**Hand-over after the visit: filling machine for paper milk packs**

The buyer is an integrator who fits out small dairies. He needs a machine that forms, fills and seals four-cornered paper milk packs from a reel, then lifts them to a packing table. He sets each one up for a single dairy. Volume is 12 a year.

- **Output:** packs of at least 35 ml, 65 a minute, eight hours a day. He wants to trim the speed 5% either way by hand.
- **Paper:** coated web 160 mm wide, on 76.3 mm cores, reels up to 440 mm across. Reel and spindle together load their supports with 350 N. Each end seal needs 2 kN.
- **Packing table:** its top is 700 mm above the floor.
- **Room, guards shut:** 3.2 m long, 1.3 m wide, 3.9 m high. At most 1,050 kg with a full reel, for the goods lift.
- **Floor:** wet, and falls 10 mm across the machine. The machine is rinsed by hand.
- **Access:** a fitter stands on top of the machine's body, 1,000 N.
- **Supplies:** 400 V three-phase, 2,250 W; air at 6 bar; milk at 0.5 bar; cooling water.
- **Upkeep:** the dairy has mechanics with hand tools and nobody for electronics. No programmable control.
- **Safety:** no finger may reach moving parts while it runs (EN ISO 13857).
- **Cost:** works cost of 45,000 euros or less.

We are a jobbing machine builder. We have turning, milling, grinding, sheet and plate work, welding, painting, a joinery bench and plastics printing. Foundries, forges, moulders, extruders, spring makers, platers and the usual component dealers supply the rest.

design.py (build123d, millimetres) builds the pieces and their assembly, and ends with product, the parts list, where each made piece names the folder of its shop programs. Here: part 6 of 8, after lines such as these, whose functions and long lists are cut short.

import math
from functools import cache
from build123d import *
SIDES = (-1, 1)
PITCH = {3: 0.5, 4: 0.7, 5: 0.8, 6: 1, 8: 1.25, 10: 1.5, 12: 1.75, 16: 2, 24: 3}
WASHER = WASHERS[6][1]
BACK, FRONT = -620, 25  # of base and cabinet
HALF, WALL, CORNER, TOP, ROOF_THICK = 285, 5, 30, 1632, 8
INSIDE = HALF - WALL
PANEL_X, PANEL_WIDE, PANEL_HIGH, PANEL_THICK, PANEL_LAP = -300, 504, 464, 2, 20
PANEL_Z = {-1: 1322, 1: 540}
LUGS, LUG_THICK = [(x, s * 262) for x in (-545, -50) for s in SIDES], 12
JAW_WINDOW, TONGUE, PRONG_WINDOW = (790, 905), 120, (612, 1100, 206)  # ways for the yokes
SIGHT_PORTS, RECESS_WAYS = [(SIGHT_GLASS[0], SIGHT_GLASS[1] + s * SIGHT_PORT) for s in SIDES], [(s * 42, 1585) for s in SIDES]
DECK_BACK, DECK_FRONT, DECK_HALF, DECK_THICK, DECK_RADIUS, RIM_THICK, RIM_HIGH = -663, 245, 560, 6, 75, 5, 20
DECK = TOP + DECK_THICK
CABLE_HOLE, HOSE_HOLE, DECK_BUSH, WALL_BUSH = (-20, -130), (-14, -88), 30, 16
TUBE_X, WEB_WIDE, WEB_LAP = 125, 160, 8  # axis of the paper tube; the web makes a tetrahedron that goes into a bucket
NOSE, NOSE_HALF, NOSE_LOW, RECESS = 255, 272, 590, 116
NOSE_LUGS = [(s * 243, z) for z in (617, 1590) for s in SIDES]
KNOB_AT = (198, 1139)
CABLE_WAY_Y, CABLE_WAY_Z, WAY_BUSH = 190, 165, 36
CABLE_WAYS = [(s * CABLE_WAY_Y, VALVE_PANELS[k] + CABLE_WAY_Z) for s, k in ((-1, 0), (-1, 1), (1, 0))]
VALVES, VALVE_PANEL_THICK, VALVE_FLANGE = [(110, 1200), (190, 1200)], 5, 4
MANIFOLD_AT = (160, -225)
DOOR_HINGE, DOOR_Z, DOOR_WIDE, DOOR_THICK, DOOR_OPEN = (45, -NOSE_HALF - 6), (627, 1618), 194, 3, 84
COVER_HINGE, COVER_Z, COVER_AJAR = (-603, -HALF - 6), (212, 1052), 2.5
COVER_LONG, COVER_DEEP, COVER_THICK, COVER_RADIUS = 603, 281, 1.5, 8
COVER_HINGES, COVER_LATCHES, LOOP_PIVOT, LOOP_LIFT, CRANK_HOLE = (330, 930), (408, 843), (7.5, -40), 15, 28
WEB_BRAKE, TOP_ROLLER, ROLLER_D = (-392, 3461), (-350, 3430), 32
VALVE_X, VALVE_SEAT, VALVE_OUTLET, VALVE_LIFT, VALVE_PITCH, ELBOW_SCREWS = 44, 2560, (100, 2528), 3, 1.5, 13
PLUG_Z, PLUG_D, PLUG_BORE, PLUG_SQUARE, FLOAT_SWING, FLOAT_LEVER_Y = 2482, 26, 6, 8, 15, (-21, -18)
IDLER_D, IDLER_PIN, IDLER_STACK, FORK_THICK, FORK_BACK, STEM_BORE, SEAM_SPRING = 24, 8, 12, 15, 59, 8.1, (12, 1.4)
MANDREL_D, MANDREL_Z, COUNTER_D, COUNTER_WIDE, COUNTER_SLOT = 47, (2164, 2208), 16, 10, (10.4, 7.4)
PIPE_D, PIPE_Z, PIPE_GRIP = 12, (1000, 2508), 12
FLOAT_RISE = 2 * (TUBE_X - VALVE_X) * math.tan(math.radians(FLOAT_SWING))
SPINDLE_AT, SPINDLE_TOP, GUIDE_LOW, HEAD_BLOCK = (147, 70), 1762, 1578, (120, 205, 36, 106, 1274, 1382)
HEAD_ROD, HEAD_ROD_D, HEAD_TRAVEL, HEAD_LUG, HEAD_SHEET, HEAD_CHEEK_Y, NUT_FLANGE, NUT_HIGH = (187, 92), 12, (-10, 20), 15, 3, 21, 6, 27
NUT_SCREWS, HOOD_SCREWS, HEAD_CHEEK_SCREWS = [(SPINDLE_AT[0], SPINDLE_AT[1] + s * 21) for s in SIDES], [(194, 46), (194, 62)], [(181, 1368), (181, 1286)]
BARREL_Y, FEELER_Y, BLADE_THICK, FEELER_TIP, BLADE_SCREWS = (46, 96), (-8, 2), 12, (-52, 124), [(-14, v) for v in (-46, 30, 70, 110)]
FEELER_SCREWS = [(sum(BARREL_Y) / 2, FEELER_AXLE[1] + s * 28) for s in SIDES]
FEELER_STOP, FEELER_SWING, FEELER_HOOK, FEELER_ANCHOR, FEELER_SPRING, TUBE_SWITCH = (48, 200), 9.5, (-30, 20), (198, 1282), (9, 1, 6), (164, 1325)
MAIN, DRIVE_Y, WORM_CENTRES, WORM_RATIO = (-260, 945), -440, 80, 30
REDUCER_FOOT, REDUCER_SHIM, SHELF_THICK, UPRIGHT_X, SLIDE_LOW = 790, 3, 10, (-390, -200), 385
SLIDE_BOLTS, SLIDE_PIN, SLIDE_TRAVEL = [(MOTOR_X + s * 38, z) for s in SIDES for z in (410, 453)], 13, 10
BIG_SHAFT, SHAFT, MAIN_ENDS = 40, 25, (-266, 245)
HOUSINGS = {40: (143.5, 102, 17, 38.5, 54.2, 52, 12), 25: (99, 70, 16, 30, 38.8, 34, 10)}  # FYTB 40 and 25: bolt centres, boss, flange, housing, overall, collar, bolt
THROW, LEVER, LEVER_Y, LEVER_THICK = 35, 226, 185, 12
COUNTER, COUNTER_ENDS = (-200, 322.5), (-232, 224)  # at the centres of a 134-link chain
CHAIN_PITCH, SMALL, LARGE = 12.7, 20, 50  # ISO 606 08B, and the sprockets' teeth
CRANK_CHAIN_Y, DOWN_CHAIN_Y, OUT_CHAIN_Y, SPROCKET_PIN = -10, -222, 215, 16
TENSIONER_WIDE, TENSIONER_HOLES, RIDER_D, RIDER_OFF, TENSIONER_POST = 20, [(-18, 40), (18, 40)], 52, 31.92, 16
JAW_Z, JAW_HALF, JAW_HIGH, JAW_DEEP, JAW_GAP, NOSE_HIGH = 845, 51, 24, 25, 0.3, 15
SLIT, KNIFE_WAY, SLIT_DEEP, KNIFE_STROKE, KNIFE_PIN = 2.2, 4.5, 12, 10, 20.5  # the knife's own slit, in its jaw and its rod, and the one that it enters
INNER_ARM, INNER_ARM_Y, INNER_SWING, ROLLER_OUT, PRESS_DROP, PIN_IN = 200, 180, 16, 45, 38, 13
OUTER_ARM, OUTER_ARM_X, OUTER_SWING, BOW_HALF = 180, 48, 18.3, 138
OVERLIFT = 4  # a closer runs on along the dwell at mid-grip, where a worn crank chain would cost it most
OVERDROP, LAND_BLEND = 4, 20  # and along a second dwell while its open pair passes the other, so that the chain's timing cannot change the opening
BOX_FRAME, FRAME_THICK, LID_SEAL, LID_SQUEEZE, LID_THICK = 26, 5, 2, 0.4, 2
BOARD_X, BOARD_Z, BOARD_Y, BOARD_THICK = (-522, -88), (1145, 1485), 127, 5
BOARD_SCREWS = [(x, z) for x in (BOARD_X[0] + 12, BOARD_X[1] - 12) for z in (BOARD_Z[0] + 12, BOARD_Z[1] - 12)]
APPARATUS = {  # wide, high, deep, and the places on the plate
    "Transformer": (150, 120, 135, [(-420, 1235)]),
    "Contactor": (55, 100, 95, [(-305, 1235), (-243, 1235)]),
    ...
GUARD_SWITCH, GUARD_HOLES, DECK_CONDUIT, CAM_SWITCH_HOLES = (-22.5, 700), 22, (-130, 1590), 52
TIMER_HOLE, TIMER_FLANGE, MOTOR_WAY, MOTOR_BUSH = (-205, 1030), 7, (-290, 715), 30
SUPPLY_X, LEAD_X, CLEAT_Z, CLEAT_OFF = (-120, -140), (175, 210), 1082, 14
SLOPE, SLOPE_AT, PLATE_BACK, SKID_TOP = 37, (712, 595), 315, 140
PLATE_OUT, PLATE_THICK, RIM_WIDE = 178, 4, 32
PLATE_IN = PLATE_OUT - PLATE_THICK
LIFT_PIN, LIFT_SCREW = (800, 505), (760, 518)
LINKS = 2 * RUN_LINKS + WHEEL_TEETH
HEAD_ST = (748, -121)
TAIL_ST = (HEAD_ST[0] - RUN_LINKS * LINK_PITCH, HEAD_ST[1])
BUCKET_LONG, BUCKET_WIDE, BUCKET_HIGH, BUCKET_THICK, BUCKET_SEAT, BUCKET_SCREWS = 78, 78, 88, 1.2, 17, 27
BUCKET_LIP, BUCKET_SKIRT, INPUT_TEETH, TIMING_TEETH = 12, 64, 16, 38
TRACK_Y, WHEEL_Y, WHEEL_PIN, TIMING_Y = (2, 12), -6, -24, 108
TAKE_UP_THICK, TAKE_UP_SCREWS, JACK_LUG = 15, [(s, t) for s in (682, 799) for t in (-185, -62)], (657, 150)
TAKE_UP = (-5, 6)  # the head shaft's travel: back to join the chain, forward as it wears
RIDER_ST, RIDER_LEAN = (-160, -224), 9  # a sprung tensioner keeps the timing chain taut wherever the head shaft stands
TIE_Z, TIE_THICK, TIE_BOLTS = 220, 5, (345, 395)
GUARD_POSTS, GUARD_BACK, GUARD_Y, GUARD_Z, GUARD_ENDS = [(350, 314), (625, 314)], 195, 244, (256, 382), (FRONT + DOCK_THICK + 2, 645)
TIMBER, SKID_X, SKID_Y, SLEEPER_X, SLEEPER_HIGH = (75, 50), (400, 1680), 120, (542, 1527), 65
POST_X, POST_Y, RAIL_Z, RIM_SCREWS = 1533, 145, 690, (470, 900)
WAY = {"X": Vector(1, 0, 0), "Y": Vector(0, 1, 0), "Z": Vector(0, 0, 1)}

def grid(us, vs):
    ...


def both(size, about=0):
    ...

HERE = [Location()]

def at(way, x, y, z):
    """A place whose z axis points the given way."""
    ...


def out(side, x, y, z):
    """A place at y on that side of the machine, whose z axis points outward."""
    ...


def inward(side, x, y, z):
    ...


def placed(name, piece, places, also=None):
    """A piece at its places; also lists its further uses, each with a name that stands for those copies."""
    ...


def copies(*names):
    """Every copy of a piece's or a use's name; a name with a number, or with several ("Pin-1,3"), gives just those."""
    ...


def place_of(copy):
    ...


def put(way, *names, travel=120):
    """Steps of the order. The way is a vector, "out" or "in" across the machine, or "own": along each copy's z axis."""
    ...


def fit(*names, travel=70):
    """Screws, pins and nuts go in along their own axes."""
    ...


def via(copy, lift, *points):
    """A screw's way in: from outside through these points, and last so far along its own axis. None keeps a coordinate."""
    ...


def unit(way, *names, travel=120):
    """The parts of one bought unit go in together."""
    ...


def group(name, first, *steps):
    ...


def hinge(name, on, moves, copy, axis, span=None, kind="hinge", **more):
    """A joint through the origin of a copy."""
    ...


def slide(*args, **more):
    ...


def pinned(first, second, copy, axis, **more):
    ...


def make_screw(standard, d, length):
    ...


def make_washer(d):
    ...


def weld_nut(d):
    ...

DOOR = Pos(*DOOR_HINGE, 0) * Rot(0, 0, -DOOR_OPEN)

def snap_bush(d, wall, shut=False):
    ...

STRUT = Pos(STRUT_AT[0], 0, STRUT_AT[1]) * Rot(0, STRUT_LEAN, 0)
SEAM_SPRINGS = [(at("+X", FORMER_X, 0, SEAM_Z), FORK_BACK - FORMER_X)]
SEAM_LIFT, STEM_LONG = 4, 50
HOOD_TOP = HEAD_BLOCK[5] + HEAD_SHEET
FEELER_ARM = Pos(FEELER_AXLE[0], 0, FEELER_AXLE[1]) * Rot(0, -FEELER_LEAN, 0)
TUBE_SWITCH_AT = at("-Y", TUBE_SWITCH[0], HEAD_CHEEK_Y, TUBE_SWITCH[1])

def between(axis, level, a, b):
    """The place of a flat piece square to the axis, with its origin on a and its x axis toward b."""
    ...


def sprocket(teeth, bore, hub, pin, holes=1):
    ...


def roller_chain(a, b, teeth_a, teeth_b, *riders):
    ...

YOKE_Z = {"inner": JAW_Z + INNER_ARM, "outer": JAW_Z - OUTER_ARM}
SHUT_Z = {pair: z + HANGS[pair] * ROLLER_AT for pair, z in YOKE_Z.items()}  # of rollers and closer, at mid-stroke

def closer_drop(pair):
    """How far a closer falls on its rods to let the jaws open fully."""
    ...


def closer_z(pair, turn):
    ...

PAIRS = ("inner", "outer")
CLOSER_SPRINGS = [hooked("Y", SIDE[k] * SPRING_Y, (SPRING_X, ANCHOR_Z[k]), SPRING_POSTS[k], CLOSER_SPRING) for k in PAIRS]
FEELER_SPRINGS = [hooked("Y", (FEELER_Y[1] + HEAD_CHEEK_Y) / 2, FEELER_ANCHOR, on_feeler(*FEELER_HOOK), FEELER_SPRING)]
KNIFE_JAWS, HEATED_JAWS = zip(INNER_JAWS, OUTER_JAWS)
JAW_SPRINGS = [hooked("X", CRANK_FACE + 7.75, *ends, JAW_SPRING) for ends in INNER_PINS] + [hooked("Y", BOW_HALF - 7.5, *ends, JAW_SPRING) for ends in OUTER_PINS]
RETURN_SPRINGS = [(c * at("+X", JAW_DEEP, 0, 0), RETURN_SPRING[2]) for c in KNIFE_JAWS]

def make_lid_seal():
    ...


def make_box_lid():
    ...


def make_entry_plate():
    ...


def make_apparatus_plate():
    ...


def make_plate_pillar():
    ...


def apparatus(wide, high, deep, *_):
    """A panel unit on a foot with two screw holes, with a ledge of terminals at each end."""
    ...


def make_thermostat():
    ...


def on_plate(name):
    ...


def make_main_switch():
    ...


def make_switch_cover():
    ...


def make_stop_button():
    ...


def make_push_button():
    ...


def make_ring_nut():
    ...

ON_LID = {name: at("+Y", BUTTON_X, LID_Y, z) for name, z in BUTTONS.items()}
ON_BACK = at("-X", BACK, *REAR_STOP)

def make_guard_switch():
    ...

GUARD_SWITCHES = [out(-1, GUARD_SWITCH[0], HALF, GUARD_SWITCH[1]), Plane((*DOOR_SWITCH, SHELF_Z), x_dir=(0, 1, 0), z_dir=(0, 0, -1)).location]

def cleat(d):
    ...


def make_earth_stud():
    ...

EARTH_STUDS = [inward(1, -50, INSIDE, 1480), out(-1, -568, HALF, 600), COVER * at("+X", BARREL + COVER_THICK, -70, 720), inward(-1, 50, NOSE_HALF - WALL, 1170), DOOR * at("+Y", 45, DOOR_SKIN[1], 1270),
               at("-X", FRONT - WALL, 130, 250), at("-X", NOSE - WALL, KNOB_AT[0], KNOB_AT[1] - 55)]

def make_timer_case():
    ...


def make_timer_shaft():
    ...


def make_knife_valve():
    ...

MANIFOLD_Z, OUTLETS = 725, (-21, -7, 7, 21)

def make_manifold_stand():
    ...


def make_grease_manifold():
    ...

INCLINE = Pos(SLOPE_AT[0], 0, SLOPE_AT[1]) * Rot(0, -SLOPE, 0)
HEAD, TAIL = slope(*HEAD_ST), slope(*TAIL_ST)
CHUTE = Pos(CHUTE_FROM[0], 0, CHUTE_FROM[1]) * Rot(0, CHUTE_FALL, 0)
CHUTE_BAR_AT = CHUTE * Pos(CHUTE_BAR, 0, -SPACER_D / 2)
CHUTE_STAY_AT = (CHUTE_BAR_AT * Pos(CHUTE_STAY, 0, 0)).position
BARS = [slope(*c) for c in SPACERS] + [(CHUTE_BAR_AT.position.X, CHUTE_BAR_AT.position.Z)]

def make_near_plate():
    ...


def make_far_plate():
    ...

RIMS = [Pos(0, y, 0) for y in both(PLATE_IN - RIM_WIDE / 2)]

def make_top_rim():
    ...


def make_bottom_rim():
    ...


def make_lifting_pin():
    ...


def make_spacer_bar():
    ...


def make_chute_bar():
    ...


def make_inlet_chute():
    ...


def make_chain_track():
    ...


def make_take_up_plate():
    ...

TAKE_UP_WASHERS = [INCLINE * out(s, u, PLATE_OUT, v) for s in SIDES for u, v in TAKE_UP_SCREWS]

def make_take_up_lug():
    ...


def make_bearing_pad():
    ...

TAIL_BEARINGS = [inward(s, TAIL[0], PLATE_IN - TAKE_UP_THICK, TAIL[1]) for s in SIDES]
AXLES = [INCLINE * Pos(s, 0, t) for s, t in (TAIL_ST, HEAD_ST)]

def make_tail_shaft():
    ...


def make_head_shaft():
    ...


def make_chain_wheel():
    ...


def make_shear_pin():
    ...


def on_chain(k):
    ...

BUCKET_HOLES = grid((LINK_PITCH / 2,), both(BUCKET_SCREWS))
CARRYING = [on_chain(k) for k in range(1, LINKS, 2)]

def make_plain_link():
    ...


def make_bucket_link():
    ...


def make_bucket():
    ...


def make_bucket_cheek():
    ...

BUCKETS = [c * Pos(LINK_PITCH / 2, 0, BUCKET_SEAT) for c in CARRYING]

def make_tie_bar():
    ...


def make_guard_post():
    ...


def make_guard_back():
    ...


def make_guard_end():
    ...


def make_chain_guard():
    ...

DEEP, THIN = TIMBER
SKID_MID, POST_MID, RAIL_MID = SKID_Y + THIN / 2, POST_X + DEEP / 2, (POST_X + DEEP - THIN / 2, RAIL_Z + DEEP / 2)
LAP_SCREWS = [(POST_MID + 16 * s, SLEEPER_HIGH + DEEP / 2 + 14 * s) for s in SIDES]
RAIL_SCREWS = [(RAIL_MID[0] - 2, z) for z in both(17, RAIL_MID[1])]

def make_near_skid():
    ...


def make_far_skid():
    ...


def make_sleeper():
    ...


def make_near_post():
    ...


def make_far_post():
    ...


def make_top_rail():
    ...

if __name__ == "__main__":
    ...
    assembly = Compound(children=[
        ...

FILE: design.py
        *placed("Lid seal", make_lid_seal(), HERE),  # Lid seal
        *placed("Box lid", make_box_lid(), HERE),  # Box lid
        *placed("Entry plate", make_entry_plate(), HERE),  # Entry plate
        *placed("Apparatus plate", make_apparatus_plate(), [Pos(0, BOARD_Y - BOARD_THICK, 0)]),  # Apparatus plate
        *placed("Plate pillar", make_plate_pillar(), [Pos(x, 0, z) for x, z in BOARD_SCREWS]),  # Plate pillar
        *placed("Transformer", apparatus(*APPARATUS["Transformer"]), on_plate("Transformer")),  # Transformer
        *placed("Contactor", apparatus(*APPARATUS["Contactor"]), on_plate("Contactor")),  # Contactor
        *placed("Stop relay", apparatus(*APPARATUS["Stop relay"]), on_plate("Stop relay")),  # Stop relay
        *placed("Fuse block", apparatus(*APPARATUS["Fuse block"]), on_plate("Fuse block")),  # Fuse block
        *placed("Low-volt fuses", apparatus(*APPARATUS["Low-volt fuses"]), on_plate("Low-volt fuses")),  # Low-volt fuses
        *placed("Thermostat", make_thermostat(), on_plate("Thermostat")[:2]),  # Thermostat
        *placed("Seam thermostat", make_thermostat(), on_plate("Thermostat")[2:]),  # Seam thermostat
        *placed("Terminal strip", apparatus(*APPARATUS["Terminal strip"]), on_plate("Terminal strip")),  # Terminal strip
        *placed("Main switch", make_main_switch(), [at("+X", NOSE, *KNOB_AT)]),  # Main switch
        *placed("Switch cover", make_switch_cover(), [at("-X", NOSE - WALL, *KNOB_AT)]),  # Switch cover
        *placed("Stop button", make_stop_button(), [ON_LID["stop"], ON_BACK]),  # Stop button
        *placed("Push button", make_push_button(), [ON_LID[name] for name in ("start", "inch", "heat")]),  # Push button
        *placed("Ring nut", make_ring_nut(), [c * at("-Z", 0, 0, -LID_THICK) for c in ON_LID.values()] + [ON_BACK * at("-Z", 0, 0, -WALL)]),  # Ring nut
        *placed("Guard switch", make_guard_switch(), GUARD_SWITCHES, {"Tube switch": [TUBE_SWITCH_AT]}),  # Guard switch
        *placed("Recess bush", snap_bush(WALL_BUSH, WALL), [at("+X", FRONT, y, z) for y, z in RECESS_WAYS]),  # Recess bush
        *placed("Way bush", snap_bush(WAY_BUSH, WALL), [at("+X", FRONT, y, z) for y, z in CABLE_WAYS]),  # Way bush
        *placed("Motor bush", snap_bush(MOTOR_BUSH, SHELF_THICK), [out(-1, MOTOR_WAY[0], INSIDE, MOTOR_WAY[1])]),  # Motor bush
        *placed("Deck bush", snap_bush(DECK_BUSH, DECK_THICK), [Pos(*hole, DECK) for hole in (CABLE_HOLE, HOSE_HOLE)]),  # Deck bush
        *placed("Supply cleat", cleat(10), [inward(1, x, INSIDE, z) for x in SUPPLY_X for z in (800, 1000)] + [inward(-1, -350, INSIDE - SHELF_THICK, 842)]),  # Supply cleat
        *placed("Lead cleat", cleat(6), [inward(s, x, NOSE_HALF - WALL, CLEAT_Z) for s in SIDES for x in LEAD_X]),  # Lead cleat
        *placed("Earth stud", make_earth_stud(), EARTH_STUDS),  # Earth stud
        *placed("Timer case", make_timer_case(), [out(1, MAIN[0], HALF, MAIN[1])]),  # Timer case
        *placed("Timer screw", make_screw("ISO4762", 5, 12), [out(1, x, HALF + TIMER_FLANGE, MAIN[1]) for x in both(CAM_SWITCH_HOLES, MAIN[0])]),  # Timer screw
        *placed("Timer shaft", make_timer_shaft(), [Pos(MAIN[0], 0, MAIN[1])]),  # Timer shaft
        *placed("Knife valve", make_knife_valve(), [out(-1, x, RECESS + WALL + VALVE_PANEL_THICK, z) for x, z in VALVES]),  # Knife valve
        *placed("Manifold stand", make_manifold_stand(), [Pos(*MANIFOLD_AT, 0)]),  # Manifold stand
        *placed("Grease manifold", make_grease_manifold(), [at("-Y", *MANIFOLD_AT, MANIFOLD_Z)]),  # Grease manifold
        *placed("Manifold screw", make_screw("ISO4762", 4, 20), [at("-Y", MANIFOLD_AT[0], MANIFOLD_AT[1] - 16, z) for z in both(34, MANIFOLD_Z)], {"Head nut screw": [Pos(x, y, HOOD_TOP + NUT_FLANGE) for x, y in NUT_SCREWS], "Blade screw": [FEELER_ARM * at("-Y", u, FEELER_Y[0] - BLADE_THICK, v) for u, v in BLADE_SCREWS]}),  # Manifold screw
        # Conveyor
        *placed("Near plate", make_near_plate(), [Pos(0, PLATE_THICK / 2 - PLATE_OUT, 0)]),  # Near plate
        *placed("Far plate", make_far_plate(), [Pos(0, PLATE_OUT - PLATE_THICK / 2, 0)]),  # Far plate
        *placed("Top rim", make_top_rim(), RIMS),  # Top rim
        *placed("Bottom rim", make_bottom_rim(), RIMS),  # Bottom rim
        *placed("Rim screw", make_screw("WOOD", 5, 40), [c * Pos(x, 0, SKID_TOP + PLATE_THICK) for c in RIMS for x in RIM_SCREWS]),  # Rim screw
        *placed("Lifting pin", make_lifting_pin(), [out(-1, LIFT_PIN[0], PLATE_OUT, LIFT_PIN[1])]),  # Lifting pin
        *placed("Lifting screw", make_screw("ISO4762", 8, 40), [out(-1, LIFT_SCREW[0], PLATE_OUT + 28, LIFT_SCREW[1])]),  # Lifting screw
        *placed("Spacer bar", make_spacer_bar(), [Pos(x, 0, z) for x, z in BARS[:3]]),  # Spacer bar
        *placed("Chute bar", make_chute_bar(), [CHUTE_BAR_AT]),  # Chute bar
        *placed("Spacer screw", make_screw("ISO7045", 6, 16), [out(s, x, PLATE_OUT, z) for s in SIDES for x, z in BARS], {"Feeler screw": [at("+X", HEAD_BLOCK[1] + HEAD_SHEET, y, z) for y, z in FEELER_SCREWS], "Hood screw": [Pos(x, y, HOOD_TOP) for x, y in HOOD_SCREWS], "Chute screw": [out(1, CHUTE_STAY_AT.X, PLATE_OUT, CHUTE_STAY_AT.Z)]}),  # Spacer screw
        *placed("Inlet chute", make_inlet_chute(), [CHUTE]),  # Inlet chute
        *placed("Chain track", make_chain_track(), [INCLINE]),  # Chain track
        *placed("Take-up plate", make_take_up_plate(), [INCLINE * Pos(0, y, 0) for y in both(PLATE_IN - TAKE_UP_THICK / 2)]),  # Take-up plate
        *placed("Take-up washer", make_washer(6), TAKE_UP_WASHERS),  # Take-up washer
        *placed("Take-up bolt", make_screw("ISO4017", 6, 16), [c * Pos(0, 0, WASHER) for c in TAKE_UP_WASHERS]),  # Take-up bolt
        *placed("Take-up lug", make_take_up_lug(), [INCLINE * Pos(JACK_LUG[0], y, HEAD_ST[1]) for y in both(JACK_LUG[1])]),  # Take-up lug
        *placed("Take-up screw", make_screw("ISO4017", 8, 70), [INCLINE * at("-X", HEAD_ST[0] - HOUSINGS[25][1] / 2 - 70, y, HEAD_ST[1]) for y in both(JACK_LUG[1])]),  # Take-up screw
        *placed("Bearing pad", make_bearing_pad(), TAIL_BEARINGS),  # Bearing pad
        *placed("Tail shaft", make_tail_shaft(), AXLES[:1]),  # Tail shaft
        *placed("Head shaft", make_head_shaft(), AXLES[1:]),  # Head shaft
        *placed("Chain wheel", make_chain_wheel(), AXLES),  # Chain wheel
        *placed("Timing sprocket", sprocket(TIMING_TEETH, SHAFT, 50, 6), [c * at("-Y", 0, TIMING_Y, 0) for c in AXLES]),  # Timing sprocket
        *placed("Input sprocket", sprocket(INPUT_TEETH, SHAFT, 50, 6), [AXLES[0] * at("-Y", 0, OUT_CHAIN_Y, 0)]),  # Input sprocket
        *placed("Shear pin", make_shear_pin(), [AXLES[0] * Pos(0, OUT_CHAIN_Y - SPROCKET_PIN, 0)]),  # Shear pin
        *placed("Timing chain", roller_chain(TAIL, HEAD, TIMING_TEETH, TIMING_TEETH, (RIDER_ST[0] - TAIL_ST[0], RIDER_ST[1] - TAIL_ST[1], RIDER_D / 2 + 0.02)), [between("Y", TIMING_Y, TAIL, HEAD)]),  # Timing chain
        *placed("Conveyor drive chain", roller_chain(COUNTER, TAIL, SMALL, INPUT_TEETH), [between("Y", OUT_CHAIN_Y, COUNTER, TAIL)]),  # Conveyor drive chain
        *placed("Bucket link", make_bucket_link(), CARRYING),  # Bucket link
        *placed("Plain link", make_plain_link(), [on_chain(k) for k in range(0, LINKS, 2)]),  # Plain link
        *placed("Bucket", make_bucket(), BUCKETS),  # Bucket

        *placed("Bucket cheek", make_bucket_cheek(), [c * Pos(0, y, 0) for c in BUCKETS for y in both((BUCKET_WIDE - BUCKET_THICK) / 2)]),  # Bucket cheek
        *placed("Bucket screw", make_screw("ISO7045", 5, 6), [c * Pos(x, y, BUCKET_SEAT + BUCKET_THICK) for c in CARRYING for x, y in BUCKET_HOLES]),  # Bucket screw
        *placed("Tie bar", make_tie_bar(), [Pos(0, 0, TIE_Z)]),  # Tie bar
        *placed("Tie washer", make_washer(6), [out(1, x, PLATE_OUT + TIE_THICK, TIE_Z) for x in TIE_BOLTS]),  # Tie washer
        *placed("Tie bolt", make_screw("ISO4017", 6, 16), [out(1, x, PLATE_OUT + TIE_THICK + WASHER, TIE_Z) for x in TIE_BOLTS]),  # Tie bolt
        *placed("Tie nut", weld_nut(6), [inward(1, x, PLATE_IN, TIE_Z) for x in TIE_BOLTS]),  # Tie nut
        *placed("Guard post", make_guard_post(), [Pos(x, 0, z) for x, z in GUARD_POSTS]),  # Guard post
        *placed("Guard back", make_guard_back(), HERE),  # Guard back
        *placed("Guard end", make_guard_end(), HERE),  # Guard end
        *placed("Chain guard", make_chain_guard(), HERE),  # Chain guard
        *placed("Chain guard screw", make_screw("ISO7045", 6, 12), [out(1, x, GUARD_Y + COVER_THICK, z) for x, z in GUARD_POSTS]),  # Chain guard screw
        # Trestle
        *placed("Near skid", make_near_skid(), [Pos(0, -SKID_MID, 0)]),  # Near skid
        *placed("Far skid", make_far_skid(), [Pos(0, SKID_MID, 0)]),  # Far skid
        *placed("Sleeper", make_sleeper(), [Pos(x, 0, 0) for x in SLEEPER_X]),  # Sleeper
        *placed("Skid screw", make_screw("WOOD", 6, 120), [Pos(x, y, SKID_TOP) for x, y in grid(SLEEPER_X, both(SKID_MID))]),  # Skid screw
        *placed("Near post", make_near_post(), [Pos(0, -POST_Y - THIN / 2, 0)]),  # Near post
        *placed("Far post", make_far_post(), [Pos(0, POST_Y + THIN / 2, 0)]),  # Far post
        *placed("Lap screw", make_screw("WOOD", 6, 60), [out(s, x, POST_Y + THIN, z) for s in SIDES for x, z in LAP_SCREWS]),  # Lap screw
        *placed("Top rail", make_top_rail(), HERE),  # Top rail
        *placed("Rail screw", make_screw("WOOD", 6, 100), [out(s, x, POST_Y + THIN, z) for s in SIDES for x, z in RAIL_SCREWS]),  # Rail screw
    ])

    X, Y, Z = (1, 0, 0), (0, 1, 0), (0, 0, 1)
    REAR, LEFT, BELOW = (-1, 0, 0), (0, -1, 0), (0, 0, -1)
    UP_STRUT, UP_SLOPE = Plane(STRUT).z_dir, Plane(INCLINE).x_dir
    MAIN_RATED, MAIN_PEAK, MAIN_SPEED = 150, 180, 218  # N m under the slip clutch's setting, and degrees a second
    VALVE_SHUT = -360 * VALVE_LIFT / VALVE_PITCH
    WEB_FEED = 4 * THROW / math.pi  # a roller of this diameter turns once with the main shaft
    idlers = {"top roller": ROLLER_D, "turning roller": ROLLER_D, "seam roller": IDLER_D, "counter roller": -COUNTER_D, "feeler roller": -IDLER_D}

    def chain_link(k):
        """The copies that ride on the k-th link of the conveyor chain."""
        n = k // 2 + 1
        return copies(f"Plain link-{n}") if k % 2 == 0 else copies(f"Bucket link-{n}", f"Bucket-{n}", f"Bucket cheek-{2 * n - 1},{2 * n}", f"Bucket screw-{2 * n - 1},{2 * n}")

    def numbered(name, k, count):
        """The k-th lot of so many copies."""
        return f"{name}-" + ",".join(str(count * (k - 1) + n + 1) for n in range(count))

    def jaw_screws(k):
        return numbered("Carrier screw", k, 2) if k < 3 else numbered("Bow screw", k - 2, 2)

    def jaw_set(k):
        """Pads, shims and screws of the k-th jaw: left, right, rear, front."""
        return copies(numbered("Forming pad", k, 2), numbered("Pad screw", k, 4), numbered("Seal shim", k, 2), jaw_screws(k))

    def opening(travel, way, drawn_open=False):
        """The range of a joint that opens a jaw."""
        return sorted(round(way * (value - travel * drawn_open), 1) for value in (-0.5, travel + 0.5))

    def turns(travel):
        """The range of a captive M12 spindle that moves its nut so far."""
        return sorted(round(-360 * end / PITCH[12]) for end in travel)

    def closing(pair):
        """The range of a closer on its rods."""
        return [round(SHUT_Z[pair] + lift - closer_z(pair, 0), 1) for lift in (-closer_drop(pair) - OVERDROP - 0.5, OVERLIFT + 0.5)]

    bodies = {
        "frame": copies("Floor plate"),
        "main shaft": copies("Main shaft", "Reducer output", "Slip clutch", "Clutch screw", "Clutch pin", "Big insert-1,2", "Big insert screw-1,2", "Main sprocket-1,2", "Main sprocket pin-1,2",
                             "Inner cam", "Outer cam", "Cam hub", "Cam hub pin", "Cam screw", "Timer shaft", "Timer shaft screw"),
        "worm": copies("Reducer worm", "Reducer pulley", "Pulley screw"),
        "rotor": copies("Motor rotor", "Variator pulley", "Variator screw"),
        "motor slide": copies("Motor slide", "Motor shelf", "Shelf gusset-3,4", "Slide lug", "Motor stator", "Motor nut", "Motor bolt"),
        "speed wheel": copies("Jack screw", "Handwheel", "Handwheel nut", "Jack nut"),
        "crank": copies("Crankshaft", "Big insert-3,4", "Big insert screw-3,4", "Main sprocket-3", "Main sprocket pin-3", "Crank disc", "Crank disc pin", "Crank pin"),
        "countershaft": copies("Countershaft", "Counter insert", "Counter insert screw", "Counter sprocket", "Output sprocket", "Counter pin"),
        "inner lever": copies("Yoke lever-1", "Bush-9", "Grease nipple-1"),
        "outer lever": copies("Yoke lever-2", "Bush-10", "Grease nipple-2"),
        "inner yoke": copies("Inner yoke", "Inner pusher rod", "Rod block-1", "Rod roller-1", "Rod block pin-1", "Yoke pin-1,2", "Arm pivot", "Jaw guide", "Jaw guide pin", "Jaw guide screw", "Guide dowel", "Long spring pin-1,2", "Inner jaw spring"),
        "outer yoke": copies("Outer yoke", "Outer pusher rod", "Rod block-2", "Rod roller-2", "Rod block pin-2", "Yoke pin-3,4", "Bail pivot", "Long spring pin-3,4", "Outer jaw spring"),
        "inner cam lever": copies("Cam lever-1", "Bush-11", "Grease nipple-3", "Cam roller-1", "Tip roller-1"),
        "outer cam lever": copies("Cam lever-2", "Bush-12", "Grease nipple-4", "Cam roller-2", "Tip roller-2"),
        "inner closer": copies("Inner closer", "Guide tube-1,2", "Closer bush-1,2,3,4", "Short hanger", "Hanger screw-1,2", "Spring post-1", "Arm roller-1,2"),
        "outer closer": copies("Outer closer", "Guide tube-3,4", "Closer bush-5,6,7,8", "Long hanger", "Hanger screw-3,4", "Spring post-2", "Bail wedge", "Bail wedge screw"),
        "left arm": copies("Press arm-1", "Pivot bush-1,2", "Short spring pin-1"),
        "right arm": copies("Press arm-2", "Pivot bush-3,4", "Short spring pin-2"),
        "left jaw": copies("Jaw carrier-1", "Carrier pivot-1", "Knife jaw-1", "Seal strip-1,2", "Knife cylinder-1", "Air elbow-1", "Return spring-1") + jaw_set(1),
        "right jaw": copies("Jaw carrier-2", "Carrier pivot-2", "Heated jaw-1", "Heat block-1", "Jaw element-1,2", "Jaw element screw-1,2") + jaw_set(2),
        "rear jaw": copies("Jaw bow-1", "Bail arm-1,2", "Pivot bush-5,6", "Arm roller-3,4", "Short spring pin-3", "Knife jaw-2", "Seal strip-3,4", "Knife cylinder-2", "Air elbow-2", "Return spring-2") + jaw_set(3),
        "front jaw": copies("Jaw bow-2", "Bail arm-3,4", "Pivot bush-7,8", "Arm roller-5,6", "Short spring pin-4", "Heated jaw-2", "Heat block-2", "Jaw element-3,4", "Jaw element screw-3,4") + jaw_set(4),
        "inner knife": copies("Knife-1", "Knife rod-1", "Knife piston-1", "Piston ring-1", "Knife pin-1"),
        "outer knife": copies("Knife-2", "Knife rod-2", "Knife piston-2", "Piston ring-2", "Knife pin-2"),
        "tail shaft": copies("Tail shaft", "Conveyor insert-1,2", "Conveyor insert screw-1,2", "Chain wheel-1", "Timing sprocket-1", "Conveyor pin-1,2", "Input sprocket", "Shear pin"),
        "head shaft": copies("Head shaft", "Conveyor insert-3,4", "Conveyor insert screw-3,4", "Chain wheel-2", "Timing sprocket-2", "Conveyor pin-3,4"),
        "take-up": copies("Take-up plate", "Take-up washer", "Take-up bolt", "Conveyor housing-3,4", "Conveyor housing bolt-5,6,7,8"),
        **{f"take-up screw {k}": copies(f"Take-up screw-{k}", f"Take-up nut-{k}") for k in (1, 2)},
        **{f"link {k}": chain_link(k) for k in range(LINKS)},
        "reel": copies("Reel spindle", "Reel hub", "Reel cone", "Reel hub screw", "Reel disc", "Reel disc screw", "Drag washer", "Drag spring", "Drag nut"),
        "top roller": copies("Top roller", "Roller outer ring-1,2"),
        "turning roller": copies("Turning roller", "Roller flange", "Roller outer ring-3,4"),
        "web brake": copies("Web brake", "Brake handle", "Friction ring", "Brake collar", "Brake collar screw"),
        "seam fork": copies("Seam fork", "Seam stem", "Roller screw-2"),
        "seam roller": copies("Seam roller"),
        "counter roller": copies("Counter roller"),
        "air cock": copies("Cock lever"),
        "valve wheel": copies("Valve wheel"),
        "float lever": copies("Float plug", "Float lever", "Float lever screw"),
        "float": copies("Float", "Float rod"),
        "head wheel": copies("Head spindle", "Spindle wheel", "Spindle nut"),
        "roller head": copies("Roller head", "Head hood", "Hood screw", "Head nut", "Head nut screw", "Head cheek", "Head cheek screw", "Feeler bracket", "Feeler barrel", "Feeler screw", "Feeler stop",
                              "Feeler spring", "Feeler spring pin-1", "Tube switch", "Tube switch screw", "Head guard", "Guard top", "Guard top screw"),
        "feeler arm": copies("Feeler axle", "Feeler arm", "Feeler blade", "Blade screw", "Feeler collar", "Feeler collar screw", "Feeler spring pin-2", "Roller screw-1"),
        "feeler roller": copies("Feeler roller"),
        "side door": copies("Side door", "Door seal", "Door catch", "Hinge barrel-1,2", "Switch flag-1", "Earth stud-5"),
        **{f"door catch {k}": copies(f"Catch tongue-{k}") for k in (1, 2, 3)},
        "drive cover": copies("Drive cover", "Cover end", "Cover rib", "Cover latch", "Hinge barrel-3,4", "Switch flag-2", "Earth stud-3", "Crank plug"),
        **{f"cover latch {k}": copies(f"Latch loop-{k}") for k in (1, 2)},
    }

    welds = [
        ("Floor plate", "Base channel", "Base end", "Base rib", "Foot rib"), ("Base channel", "Base end", "Outrigger web", "Outrigger flange"), ("Outrigger web", "Outrigger flange"),
        ("Foot pad", "Foot boss", "Outrigger flange", "Base channel", "Base rib", "Foot rib"),
        ("Corner strip", "Left wall", "Right wall", "Back wall", "Lower front", "Upper front"), ("Roof plate", "Left wall", "Right wall", "Back wall", "Upper front"),
        ("Cabinet lug", "Left wall", "Right wall"), ("Lower front", "Left dock", "Right dock", "Drip ledge"), ("Upper front", "Back rail"), ("Box shell", "Box end", "Box frame", "Plate pillar"), ("Box frame", "Box end"), ("Hinge pin", "Housing left", "Corner strip"),
        ("Upright", "Left wall", "Reducer shelf", "Shelf gusset-1,2", "Jack lug"), ("Reducer shelf", "Shelf gusset-1,2"), ("Motor shelf", "Motor slide", "Shelf gusset-3,4"), ("Motor slide", "Shelf gusset-3,4", "Slide lug"),
        ("Deck plate", "Deck rim", "Deck bearer"),
        ("Housing front", "Housing left", "Housing right", "Upper recess wall", "Lower recess wall", "Housing floor"), ("Housing left", "Housing floor", "Housing shelf", "Housing lug"),
        ("Housing right", "Housing floor", "Housing shelf", "Housing lug"), ("Upper recess wall", "Housing shelf", "Valve panel", "Splash liner", "Head lug"), ("Lower recess wall", "Housing floor", "Splash liner"),
        ("Reel nut", "Back wall"), ("Boss nut", "Upper front"), ("Latch keeper", "Corner strip"), ("Bridge pad", "Housing front"), ("Finger guard", "Bridge plate"), ("Switch flag", "Side door", "Drive cover"),
        ("Earth stud", "Left wall", "Right wall", "Lower front", "Housing left", "Housing front", "Side door", "Drive cover"), ("Supply cleat", "Right wall", "Upright"), ("Lead cleat", "Housing left", "Housing right"),
        ("Manifold stand", "Housing floor"), ("Side door", "Hinge barrel"), ("Drive cover", "Cover end", "Cover rib", "Cover latch", "Hinge barrel"), ("Frame cheek", "Cheek foot", "Short post", "Long post"),
        ("Lower arm", "Clamp saddle", "Lower crossbar", "Strut tie"), ("Upper arm", "Clamp saddle", "Upper crossbar"), ("Strut collar", "Strut tie"), ("Top collar", "Upper arm", "Top tread", "Tread gusset"), ("Top tread", "Tread gusset"),
        ("Upper crossbar", "Valve shelf"), ("Seam heater bar", "Ring shelf", "Seam nozzle"), ("Step plate", "Step tread", "Step gusset"), ("Step tread", "Step gusset"),
        ("Head stay", "Head plate", "Clamp saddle"), ("Head brace", "Head plate", "Brace plate"), ("Roller track", "Clamp saddle", "Track stop"), ("Cross rod", "Column ring"),
        ("Guard top", "Head guard"), ("Feeler bracket", "Feeler barrel"), ("Bucket", "Bucket cheek"), ("Reel cheek", "Reel bracket"), ("Jaw bow", "Bail arm"), ("Guide tube", "Inner closer", "Outer closer"),
        ("Near plate", "Top rim", "Bottom rim", "Lifting pin", "Take-up lug", "Bearing pad", "Stud nut"), ("Far plate", "Top rim", "Bottom rim", "Guard post", "Take-up lug", "Bearing pad", "Tie nut", "Short post"),
        ("Chain track", "Spacer bar"), ("Inlet chute", "Chute bar"), ("Guard back", "Guard post"), ("Chain guard", "Guard end"),
    ]
    presses = [
        ("Bush", "Guide beam", "Yoke lever", "Cam lever"), ("Closer bush-1,3,5,7", "Inner closer", "Outer closer"), ("Closer bush-2,4,6,8", "Guide tube"), ("Pivot bush", "Press arm", "Bail arm"), ("Knife rod", "Knife piston"),
        ("Dowel", "Guide beam", "Frame cheek"), ("Guide dowel", "Jaw guide", "Inner yoke"), ("Spring post", "Short hanger", "Long hanger"), ("Spring anchor", "Frame cheek"),
        ("Clutch pin", "Main shaft"), ("Main sprocket pin", "Main shaft", "Crankshaft"), ("Cam hub pin", "Main shaft"),
        ("Crank disc pin", "Crankshaft"), ("Counter pin", "Countershaft"), ("Conveyor pin", "Tail shaft", "Head shaft"), ("Shear pin", "Tail shaft"), ("Rod block pin", "Rod block"),
        ("Yoke pin", "Inner yoke", "Outer yoke"), ("Knife pin", "Knife"), ("Jaw guide pin", "Jaw guide"), ("Brake handle", "Web brake"), ("Feeler axle", "Feeler arm"), ("Feeler stop", "Head cheek"),
        ("Roller inner ring", "Roller axle", "Turning axle"), ("Roller outer ring", "Top roller", "Turning roller"), ("Counter roller pin", "Mandrel"), ("Column plug", "Column"),
    ]
    snaps = [("Way bush", "Upper front"), ("Recess bush", "Upper front"), ("Motor bush", "Upright"), ("Deck bush", "Deck plate"), ("Crank plug", "Drive cover")]
    glues = [("Door seal", "Side door"), ("Seal strip", "Knife jaw"), ("Roller flange", "Turning roller")]

    joints = [
        hinge("main", "frame", "main shaft", "Main shaft-1", Y),
        hinge("worm", "frame", "worm", "Reducer worm-1", X),
        hinge("speed wheel", "frame", "speed wheel", "Jack screw-1", Z, turns(both(SLIDE_TRAVEL))),
        slide("motor slide", "frame", "motor slide", "Slide bolt-1", Z, both(SLIDE_TRAVEL)),
        hinge("rotor", "motor slide", "rotor", "Motor rotor-1", X),
        hinge("crank", "frame", "crank", "Crankshaft-1", Y),
        hinge("countershaft", "frame", "countershaft", "Countershaft-1", Y),
        *[joint for k, pair in enumerate(PAIRS, 1) for joint in (
            hinge(f"{pair} lever", "frame", f"{pair} lever", f"Yoke lever-{k}", Y, (-9, 9)),
            slide(f"{pair} yoke", "frame", f"{pair} yoke", f"Rod block-{k}", Z, both(THROW + 0.5)),
            hinge(f"{pair} cam lever", "frame", f"{pair} cam lever", f"Cam lever-{k}", Y, (-20, 20)),
            slide(f"{pair} closer", f"{pair} yoke", f"{pair} closer", f"Closer bush-{4 * k - 3}", Z, closing(pair)))],
        *[joint for k, side, way in zip((1, 2), ("left", "right"), SIDES) for joint in (
            hinge(f"{side} arm", "inner yoke", f"{side} arm", f"Arm pivot-{k}", X, opening(INNER_SWING, way)),
            hinge(f"{side} jaw", f"{side} arm", f"{side} jaw", f"Carrier pivot-{k}", X, opening(INNER_SWING, -way)))],
        hinge("rear jaw", "outer yoke", "rear jaw", "Bail pivot-1", Y, opening(OUTER_SWING, -1, True)),
        hinge("front jaw", "outer yoke", "front jaw", "Bail pivot-3", Y, opening(OUTER_SWING, 1, True)),
        slide("inner knife", "left jaw", "inner knife", "Knife-1", -Plane(KNIFE_JAWS[0]).x_dir, (0, KNIFE_STROKE)),
        slide("outer knife", "rear jaw", "outer knife", "Knife-2", -Plane(KNIFE_JAWS[1]).x_dir, (0, KNIFE_STROKE)),
        hinge("tail shaft", "frame", "tail shaft", "Tail shaft-1", Y),
        *[hinge(f"take-up screw {k}", "frame", f"take-up screw {k}", f"Take-up screw-{k}", UP_SLOPE, (360 * TAKE_UP[0] / PITCH[8], 0), "screw", pitch=PITCH[8]) for k in (1, 2)],
        slide("take-up", "frame", "take-up", "Head shaft-1", UP_SLOPE, TAKE_UP, after={f"take-up screw {k}": 360 * TAKE_UP[0] / PITCH[8] for k in (1, 2)}, holds_by=["Take-up plate-1", "Near plate-1"]),
        hinge("head shaft", "take-up", "head shaft", "Head shaft-1", Y),
        *[hinge(f"link {k}", f"link {k - 1}" if k else "tail shaft", f"link {k}", chain_link(k)[0], Y, (-50, 50)) for k in range(LINKS)],
        hinge("reel", "frame", "reel", "Reel spindle-1", Y, holds_by=["Drag washer-1", "Reel saddle-1"]),
        hinge("top roller", "frame", "top roller", "Top roller-1", Y),
        hinge("web brake", "frame", "web brake", "Web brake-1", Y, holds_by=["Friction ring-1", "Head plate-1"]),
        hinge("turning roller", "frame", "turning roller", "Turning roller-1", Y),
        slide("seam fork", "frame", "seam fork", "Seam stem-1", X, (-SEAM_LIFT, 0)),
        hinge("seam roller", "seam fork", "seam roller", "Roller screw-2", Y),
        hinge("counter roller", "frame", "counter roller", "Counter roller-1", Y),
        hinge("air cock", "frame", "air cock", "Cock lever-1", REAR, (0, 90), holds_by=["Cock lever-1", "Air cock-1"]),
        hinge("valve wheel", "frame", "valve wheel", "Valve wheel-1", Z, (VALVE_SHUT, 0), "screw", pitch=VALVE_PITCH),
        slide("float", "frame", "float", "Float stop-1", Z, (0, round(FLOAT_RISE, 1)), holds_by="load"),
        hinge("float lever", "frame", "float lever", "Float plug-1", LEFT, (0, 2 * FLOAT_SWING)),
        hinge("head wheel", "frame", "head wheel", "Spindle wheel-1", Z, turns(HEAD_TRAVEL)),
        slide("roller head", "frame", "roller head", "Head lug-1", Z, HEAD_TRAVEL),
        hinge("feeler arm", "roller head", "feeler arm", "Feeler axle-1", Y, (0, FEELER_SWING)),
        hinge("feeler roller", "feeler arm", "feeler roller", "Roller screw-1", Y),
        hinge("side door", "frame", "side door", "Hinge barrel-1", Z, (-19, DOOR_OPEN), lifts_off=True, holds_by="hand"),
        hinge("drive cover", "frame", "drive cover", "Hinge barrel-3", Z, (-118, COVER_AJAR), lifts_off=True, holds_by="hand"),
        *[hinge(f"door catch {k}", "side door", f"door catch {k}", f"Catch tongue-{k}", -Plane(DOOR).y_dir, (0, 90), after={"side door": DOOR_OPEN}, holds_by=[f"Catch tongue-{k}", f"Door catch-{k}"]) for k in (1, 2, 3)],
        *[hinge(f"cover latch {k}", "drive cover", f"cover latch {k}", f"Latch loop-{k}", Z, (0, LOOP_LIFT), after={"drive cover": COVER_AJAR}, holds_by="hand") for k in (1, 2)],
    ]

    loops = [pinned(f"{pair} lever", body, f"{pin}-{k}", Y, type="slot", along=list(X)) for k, pair in enumerate(PAIRS, 1) for body, pin in (("crank", "Crank pin"), (f"{pair} yoke", "Rod roller"))]
    loops += [{"between": ["float lever", "float"], "at": [TUBE_X, sum(FLOAT_LEVER_Y) / 2, PLUG_Z - FLOAT_RISE / 2], "axis": list(Y), "type": "slot", "along": list(WAY["X"].rotate(Axis.Y, FLOAT_SWING))}]

    followers = [
        ("inner cam lever", "Cam roller-1", "Inner cam-1", 1), ("outer cam lever", "Cam roller-2", "Outer cam-1", 1),
        ("inner closer", "Short hanger-1", "Tip roller-1", -1), ("outer closer", "Long hanger-1", "Tip roller-2", -1),
        ("left arm", "Press arm-1", "Arm roller-1", -1), ("right arm", "Press arm-2", "Arm roller-2", 1),
        ("left jaw", "Jaw carrier-1", "Jaw guide pin-1", -1), ("right jaw", "Jaw carrier-2", "Jaw guide pin-3", 1),
        ("rear jaw", "Arm roller-4", "Bail wedge-2", -1), ("front jaw", "Arm roller-6", "Bail wedge-4", 1),
        *[(f"link {k}", chain_link(k)[0], "Chain track-1", "Chain wheel-2", 1) for k in range(LINKS)],  # the head wheel lifts the links off the track
    ]
    springs = zip(copies("Inner spring", "Outer spring", "Inner jaw spring", "Outer jaw spring", "Return spring", "Seam spring", "Feeler spring"), CLOSER_SPRINGS + JAW_SPRINGS + RETURN_SPRINGS + SEAM_SPRINGS + FEELER_SPRINGS,
                  ("frame", "frame", "inner yoke", "inner yoke", "outer yoke", "outer yoke", "left jaw", "rear jaw", "frame", "roller head"),
                  ("inner closer", "outer closer", "left arm", "right arm", "rear jaw", "front jaw", "inner knife", "outer knife", "seam fork", "feeler arm"))

    def side_plate(k, name, inner, *outside):
        """One side of the conveyor with its rims and bearings."""
        jack = group(f"jack {k}", f"Take-up screw-{k}", put(UP_SLOPE, f"Take-up nut-{k}", travel=70))
        bearings = [unit(inner, f"Conveyor housing-{n}", f"Conveyor insert-{n}") + fit(numbered("Conveyor housing bolt", n, 2)) for n in (k, k + 2)]
        return jack + group(name.lower(), name, put(inner, f"Top rim-{k}", f"Bottom rim-{k}", f"Take-up lug-{k}", f"Bearing pad-{k}"), *outside, put(inner, f"Take-up plate-{k}"),
                            fit(numbered("Take-up washer", k, 4), numbered("Take-up bolt", k, 4)), *bearings, put(-UP_SLOPE, f"@jack {k}", travel=60))

    BY_PANEL = ((PANEL_X, None, PANEL_Z[-1]), (None, -600, None))  # out through the upper opening in the left wall
    order = [
        # Base
        {"put": ["Floor plate-1"]}, *put(BELOW, "Base channel", "Base rib", "Foot rib"), *put("out", "Base end"), *put(X, "Outrigger web", "Outrigger flange", travel=520),
        *put(BELOW, "Foot pad", "Foot boss", "Levelling foot"),
        # Gear frame
        *group("left cheek", "Frame cheek-1", put(BELOW, "Cheek foot-1"), put(Y, "Short post-1,2"), put(LEFT, "Long post", "Chain tensioner-2"), put(Y, "Chain tensioner-1"), fit("Tensioner screw-1,2,3,4")),
        *group("right cheek", "Frame cheek-2", put(BELOW, "Cheek foot-2")),
        *group("main shaft", "Main shaft", put(LEFT, "Main sprocket-2", travel=320), fit("Main sprocket pin-2"), put("out", "Cam hub", travel=280), fit("Cam hub pin", travel=100),
               put("out", "Inner cam", "Outer cam", travel=260), fit("Cam screw")),
        *group("crankshaft", "Crankshaft", put(LEFT, "Main sprocket-3", travel=220), fit("Main sprocket pin-3"), unit(LEFT, "Big housing-3", "Big insert-3", travel=160), unit(Y, "Big housing-4", "Big insert-4", travel=160)),
        *[step for k, pair in enumerate(PAIRS, 1) for step in (
            *group(f"{pair} cam lever", f"Cam lever-{k}", fit(f"Bush-{10 + k}", f"Grease nipple-{2 + k}", f"Cam roller-{k}", f"Tip roller-{k}")),
            *group(f"{pair} hanger", ("Short hanger", "Long hanger")[k - 1], fit(f"Spring post-{k}"), put("in", f"{pair.title()} spring", travel=45)),
            *group(f"{pair} lever", f"Yoke lever-{k}", fit(f"Bush-{8 + k}", f"Grease nipple-{k}")),
            *group(f"{pair} block", f"Rod block-{k}", fit(f"Rod roller-{k}")),
            *group(f"beam {k}", f"Guide beam-{k}", fit(numbered("Bush", k, 4), numbered("Grease union", k, 4))))],
        *put(Z, "@right cheek"), *fit("Cheek bolt-3,4"), *put(LEFT, "Cam pivot", "@outer cam lever", "Pivot collar-8", "Pivot collar-7", travel=260), *put(LEFT, "@crankshaft", travel=320),
        *fit("Big housing bolt-7,8"), *put(LEFT, "@main shaft", travel=420), *put(LEFT, "@inner cam lever", "@left cheek", travel=260), *fit("Cheek bolt-1,2", "Big housing bolt-5,6"),
        *unit(LEFT, "Big housing-1", "Big insert-1", travel=200), *unit(Y, "Big housing-2", "Big insert-2", travel=200), *fit("Big housing bolt-1,2,3,4", "Big insert screw"),
        *put(LEFT, "Countershaft", "Lever pivot", travel=480), *unit(LEFT, "Counter housing-1", "Counter insert-1", travel=160), *unit(Y, "Counter housing-2", "Counter insert-2", travel=160),
        *fit("Counter housing bolt", "Counter insert screw"), *put(X, "@inner hanger", "@outer hanger"), *fit("Spring anchor", travel=100),
        *put("out", "Pivot collar-1,2,9,10", "Pivot collar-3,4", "Crank disc", travel=140), *fit("Crank disc pin", "Crank pin"),
        *put(Y, "@inner block"), *put(LEFT, "@inner lever"), *put(Y, "@outer lever", "@outer block"), *put("out", "Pivot collar-5,6"), *fit("Pivot collar screw"),
        *put("out", "Main sprocket-1", "Counter sprocket", "Output sprocket"), *fit("Main sprocket pin-1", "Counter pin"),
        {"put": copies("Crank chain", "Down chain"), "in_place": "threaded"}, *put(X, "@beam 1", travel=200), *put(Z, "@beam 2"), *fit("Beam screw", "Dowel"),
        # Cabinet
        *group("cabinet", "Roof plate", put(LEFT, "Left wall"), put(Y, "Right wall"), put(REAR, "Back wall"), put(X, "Reel nut", "Upper front"), put(REAR, "Boss nut"), put(BELOW, "Corner strip", travel=1500), put(X, "Lower front", "Left dock", "Right dock", "Drip ledge", "Back rail"),
               put("in", "Cabinet lug", "Upright", "Supply cleat", "Earth stud-1"), fit("Earth stud-6"), put(LEFT, "Reducer shelf", "Shelf gusset-1,2", "Jack lug", "Hinge pin-3,4", "Latch keeper", "Earth stud-2", travel=260),
               fit("Way bush", "Recess bush", "Motor bush", "Stop button-2", "Ring nut-5")),
        *put(Z, "@cabinet", travel=1100), *[via(screw, 170, (x + (50 if x < PANEL_X else -50), None, None), (None, 2 * y, None)) for screw, (x, y) in zip(copies("Cabinet screw"), LUGS)],
        *put(Y, "Timer shaft"), *fit("Timer shaft screw"), *put(Y, "Timer case"), *fit("Timer screw"),
        # Yokes and jaws
        *group("inner yoke", "Inner yoke", fit("Long spring pin-1,2")), *group("outer yoke", "Outer yoke", fit("Long spring pin-3")),
        *group("inner closer", "Inner closer", fit("Guide tube-1,2", "Closer bush-2,4", "Arm roller-1,2"), put(Z, "Closer bush-1,3")),
        *group("outer closer", "Outer closer", fit("Guide tube-3,4", "Closer bush-6,8"), put(BELOW, "Closer bush-5,7"), put("in", "Bail wedge"), fit("Bail wedge screw")),
        *[{"put": [name], "path": [[0, 0, level - z], [400, 0, 0]]} for name, z, level in (
            ("@outer yoke", YOKE_Z["outer"], JAW_Z - 10), ("@inner yoke", YOKE_Z["inner"], JAW_Z - 10), ("@inner closer", closer_z("inner", 0), JAW_Z - 10), ("@outer closer", closer_z("outer", 0), JAW_WINDOW[0] + 20))],
        *put(Z, "Inner pusher rod", "Outer pusher rod", travel=1250), *[via(pin, 55, (None, None, PANEL_Z[-1]), *BY_PANEL) for pin in copies("Yoke pin-1,2")], via("Yoke pin-3", 55, (None, None, PANEL_Z[-1]), *BY_PANEL), via("Yoke pin-4", 55, (None, 600, None)),
        via("Rod block pin-1", 38, (None, None, 490), (-80, None, None), (None, -400, None)), via("Rod block pin-2", 38, (-140, None, None), (None, 400, None)), *fit("Hanger screw"),
        *[step for k, jaw in enumerate(KNIFE_JAWS, 1) for step in group(f"piston {k}", f"Knife piston-{k}", put(-Plane(jaw).x_dir, f"Knife rod-{k}", f"Piston ring-{k}", f"Return spring-{k}"))],
        *[step for k, (holder, middle, jaw) in enumerate((("Jaw carrier-1", "Knife cylinder-1", "Knife jaw-1"), ("Jaw carrier-2", "Heat block-1", "Heated jaw-1"), ("Jaw bow-1", "Knife cylinder-2", "Knife jaw-2"), ("Jaw bow-2", "Heat block-2", "Heated jaw-2")), 1)
          for along, n in [(Plane(place_of(jaw)).x_dir, (k + 1) // 2)]
          for step in group(f"jaw {k}", jaw,
                            put(along, f"@piston {n}", middle) + put(-along, f"Knife-{n}", numbered("Seal strip", n, 2)) + fit(f"Knife pin-{n}", f"Air elbow-{n}") if k % 2
                            else fit(numbered("Jaw element", n, 2), numbered("Jaw element screw", n, 2), travel=110) + put(along, middle),
                            fit(numbered("Forming pad", k, 2), numbered("Pad screw", k, 4)), put(along, numbered("Seal shim", k, 2), holder), fit(jaw_screws(k)),
                            put("out", numbered("Bail arm", k - 2, 2), numbered("Pivot bush", k, 2)) if k > 2 else put(REAR, f"Press arm-{k}", numbered("Pivot bush", k, 2)) + fit(f"Carrier pivot-{k}"),
                            fit(f"Short spring pin-{k}", travel=25))],
        *[step for k in (1, 2) for step in group(f"jaw guide {k}", f"Jaw guide-{k}", fit(numbered("Jaw guide pin", k, 2)))],
        *put(X, "@jaw 3", travel=300), *fit("Bail pivot-1,2"), *put(X, "@jaw guide 1", "@jaw guide 2", "@jaw 1", "@jaw 2", travel=220), *fit("Jaw guide screw", "Arm pivot", "Guide dowel"),
        *put(X, "@jaw 4", travel=160), *[via(pivot, 30, (450, None, None)) for pivot in copies("Bail pivot-3,4")], *fit("Arm roller-3,4,5,6", travel=25), *put(X, "Inner jaw spring"),
        via("Long spring pin-4", 28, (450, None, None)), {"put": ["Outer jaw spring-1"], "path": [[25, 0, -25], [0, -60, 0], [400, 0, 0]]}, *put((1, 0, 1), "Outer jaw spring-2"),
        # Front housing
        *group("housing", "Housing front", put(REAR, "Housing left", "Housing right", "Upper recess wall", "Lower recess wall", "Housing floor", "Housing shelf", "Manifold stand", "Splash liner", "Valve panel", "Housing lug", travel=260),
               put(LEFT, "Hinge pin-1,2"), put(X, "Bridge pad", "Head lug"), put(REAR, "Earth stud-4"), fit("Lead cleat", "Earth stud-7", travel=30), fit("Main switch", "Switch cover")),
        *put(X, "@housing", travel=300), *[via(screw, 130, (None, math.copysign(400, y), None)) if z < JAW_Z else via(screw, 130, *BY_PANEL) for screw, (y, z) in zip(copies("Housing screw"), NOSE_LUGS)],
        *group("bridge", "Bridge plate", put(Z, "Finger guard")), *put(X, "@bridge"), *fit("Bridge screw", "Bridge plug", "Back screw"),
        *put(LEFT, "Knife valve", "Grease manifold", travel=200), *fit("Knife valve screw", "Manifold screw", "Grease nipple-5", "Blanking boss", "Boss screw"),
        *unit(X, "Sight glass", "Sight tube"), *fit("Sight glass screw", "Water nipple", "Air coupler", "Milk coupler", "Cable gland"),
        # Electrics
        *group("switch box", "Box shell", put(Y, "Plate pillar", "Box end", "Box frame", travel=200), put(LEFT, "Entry plate"), fit("Entry screw", travel=200),
               put(Y, "Apparatus plate", travel=200), fit("Apparatus plate screw", *APPARATUS, "Seam thermostat", "Apparatus screw", travel=200)),
        *group("box lid", "Box lid", fit("Stop button-1", "Push button", "Ring nut-1,2,3,4")),
        *put(Y, "@switch box", travel=220), *fit("Box frame screw"), *put(Y, "Lid seal", "@box lid"), *fit("Lid screw", "Guard switch", "Guard switch screw", "Wall gland"),
        # Motor and reducer
        *group("reducer", ("Reducer case", "Reducer output", "Reducer worm"), put(X, "Reducer pulley", travel=150), fit("Pulley screw")),
        *group("motor", "Motor stator", put(X, "Motor rotor", travel=200), put(X, "Variator pulley"), fit("Variator screw"), put(LEFT, "Motor nut-1,3"), put(Y, "Motor nut-2,4")),
        *group("motor bed", "Motor slide", put(LEFT, "Motor shelf", "Shelf gusset-3,4", "Slide lug")),

        *put(LEFT, "Slip clutch"), via("Clutch pin-1", 300, (None, -400, None)), *put(LEFT, "Reducer shim-2,4", "Reducer shim-1,3", "@reducer", travel=300),
        *fit("Reducer washer", "Reducer bolt", "Clutch screw"), *put(LEFT, "@motor bed", "Jack nut-3", "Jack nut-4", travel=300), *fit("Slide bolt"), {"put": ["Jack screw-1"], "path": [[0, 0, -108], [0, -300, 0]]},
        *put(LEFT, "@motor", travel=320), *fit("Motor bolt"), {"put": ["Belt-1"], "in_place": "threaded"},
        *put(BELOW, "Jack nut-1", "Jack nut-2", "Handwheel nut", "Handwheel", travel=60),
        # Roller head and deck
        *group("closed ring", "Ring seat", put(X, "Closed ring"), fit("Closed ring screw", "Ring elbow")),
        *group("deck", "Deck plate", put("out", "Deck rim", travel=600), put(BELOW, "Deck bearer", "Junction box", "Spindle guide"), fit("Junction screw", "Spindle guide screw"), put(Z, "Foot tie"), fit("Foot tie screw"),
               put(X, "@closed ring"), fit("Ring seat screw", "Deck bush")),
        *group("guard", "Guard top", put(BELOW, "Head guard")),
        *group("feeler bearing", "Feeler bracket", put(X, "Feeler barrel")),
        *group("feeler", "Feeler arm", put(Y, "Feeler axle"), put(LEFT, "Feeler blade"), fit("Blade screw", "Feeler roller", "Roller screw-1", "Feeler spring pin-2")),
        *group("roller head", "Roller head", put(X, "@feeler bearing"), put(LEFT, "Head cheek"), fit("Feeler screw", "Head cheek screw", "Feeler stop", "Feeler spring pin-1", "Tube switch", "Tube switch screw"),
               put(LEFT, "@feeler", travel=160), fit("Feeler collar", "Feeler collar screw"), put((1, 0, -1), "Feeler spring"), put(Z, "Head hood", "Head nut"), fit("Hood screw", "Head nut screw"), put(BELOW, "@guard"), fit("Guard top screw")),
        {"put": ["@roller head"], "path": [[0, 0, HEAD_TRAVEL[0] + 1], [200, 0, 0]]}, *put(Z, "Head rod", "Head spindle", "Spindle nut-2", "Spindle nut-1", travel=420), *fit("Head rod screw"),
        *put(Z, "@deck", "Spindle pillar", "Spindle wheel", "Spindle nut-3", "Spindle nut-4", travel=220),
        # Mast
        *put("out", "Mast foot"), *[via(bolt, 50, (None, 0, None), *BY_PANEL) for bolt in copies("Mast bolt")], *put(UP_STRUT, "Strut"), *fit("Strut screw"),
        *group("lower crossbar", "Lower crossbar", put("out", "Lower arm"), put(X, "Clamp saddle-1,2"), put(REAR, "Strut tie", "Strut collar"), fit("Arm screw")),
        *group("upper crossbar", "Upper crossbar", put("out", "Upper arm"), put(X, "Clamp saddle-3,4", "Valve shelf"), put(REAR, "Top collar", "Top tread", "Tread gusset"), put(X, "Gland plate"), fit("Gland plate screw", "Mast gland")),
        *put(UP_STRUT, "@lower crossbar", "@upper crossbar", travel=520), *fit("Collar screw"),
        *put(BELOW, "Product valve", travel=70), *fit("Valve screw"), *put(Z, "Valve wheel"), *unit(BELOW, "Float valve", "Float plug", travel=40),
        *[step for k in (1, 2) for step in (
            *group(f"cross rod {k}", f"Cross rod-{k}", fit("Edge guide", "Edge guide screw", travel=150) if k == 2 else [], put("out", ("Short rod clamp", "Long rod clamp")[k - 1]), put("out", numbered("Column ring", k, 2)), fit(numbered("Rod clamp screw", k, 2))),
            *group(f"step {k}", f"Step plate-{k}", put(REAR, f"Step tread-{k}", f"Step gusset-{k}")),
            *group(f"head bracket {k}", f"Head plate-{k}", put(X, f"Head stay-{k}", f"Head brace-{k}", f"Brace plate-{k}", f"Clamp saddle-{4 + k}"), put("in", f"Roller track-{k}"), put(Z, f"Track stop-{2 * k - 1},{2 * k}")))],
        *put(REAR, "@step 1", "@step 2"), *put(Plane(STRUT).x_dir, "Step U-bolt"), *fit("Step nut", travel=14),
        *put(BELOW, "@cross rod 2", travel=100), *put(Z, "Column", "@cross rod 1", travel=1000), *fit("Ring screw"), *put("own", "Guide rod", travel=900), *fit("Guide screw"),
        *group("top roller", "Top roller", unit(LEFT, "Roller outer ring-1", "Roller inner ring-1"), unit(Y, "Roller outer ring-2", "Roller inner ring-2"), put(LEFT, "Roller axle", travel=420)),
        *group("mast head", "@head bracket 2", put(LEFT, "@top roller", "Web brake", "@head bracket 1")), *put(REAR, "@mast head", travel=200),
        *put(X, "Clamp cap", "Column U-bolt"), *fit("Clamp screw", "Brace nut", "Axle screw", "Friction ring", "Brake collar", "Brake collar screw"), *put(BELOW, "Brake handle"),
        *unit(BELOW, "Air cock", "Cock lever", travel=20), *fit("Column plug"),
        # Forming, seaming and filling
        *group("seam heater", "Seam heater bar", put(X, "Ring shelf", "Seam nozzle"), fit("Shelf elbow", "Ball knob-1"), fit("Seam element", "Heater elbow", travel=90)), *put(X, "@seam heater"), *fit("Heater bar screw"),
        *group("seam fork", "Seam fork", fit("Seam roller", "Roller screw-2")), *put(X, "Seam spring", "@seam fork", "Split ring"), *fit("Seam stem", "Split ring screw"),
        *group("mandrel", "Mandrel", put(REAR, "Counter roller"), fit("Counter roller pin")), {"put": ["@mandrel"], "path": [[0, 0, 60], [200, 0, 0]]},
        *put(X, "Float stop", "Float", travel=200), *put(Z, "Filling pipe", "Float rod", travel=1700), *fit("Pipe screw"),
        {"put": ["Pipe elbow-1"], "path": [[0, 0, PIPE_GRIP + 1], [120, 0, 0]]}, *fit("Elbow screw"), {"put": ["Float lever-1"], "path": [[0, -12, 0], [160, 0, 0]]}, *fit("Float lever screw"),
        *group("turning roller", "Turning roller", fit("Roller flange"), unit(LEFT, "Roller outer ring-3", "Roller inner ring-3"), unit(Y, "Roller outer ring-4", "Roller inner ring-4"), put(LEFT, "Turning axle", travel=320)),
        *put(Z, "@turning roller"), *fit("Axle set screw", travel=15),
        # Reel stand
        *[step for k in (1, 2) for step in group(f"reel cheek {k}", f"Reel cheek-{k}", put(X, f"Reel bracket-{k}"), fit(f"Reel saddle-{k}", numbered("Saddle screw", k, 2)))],
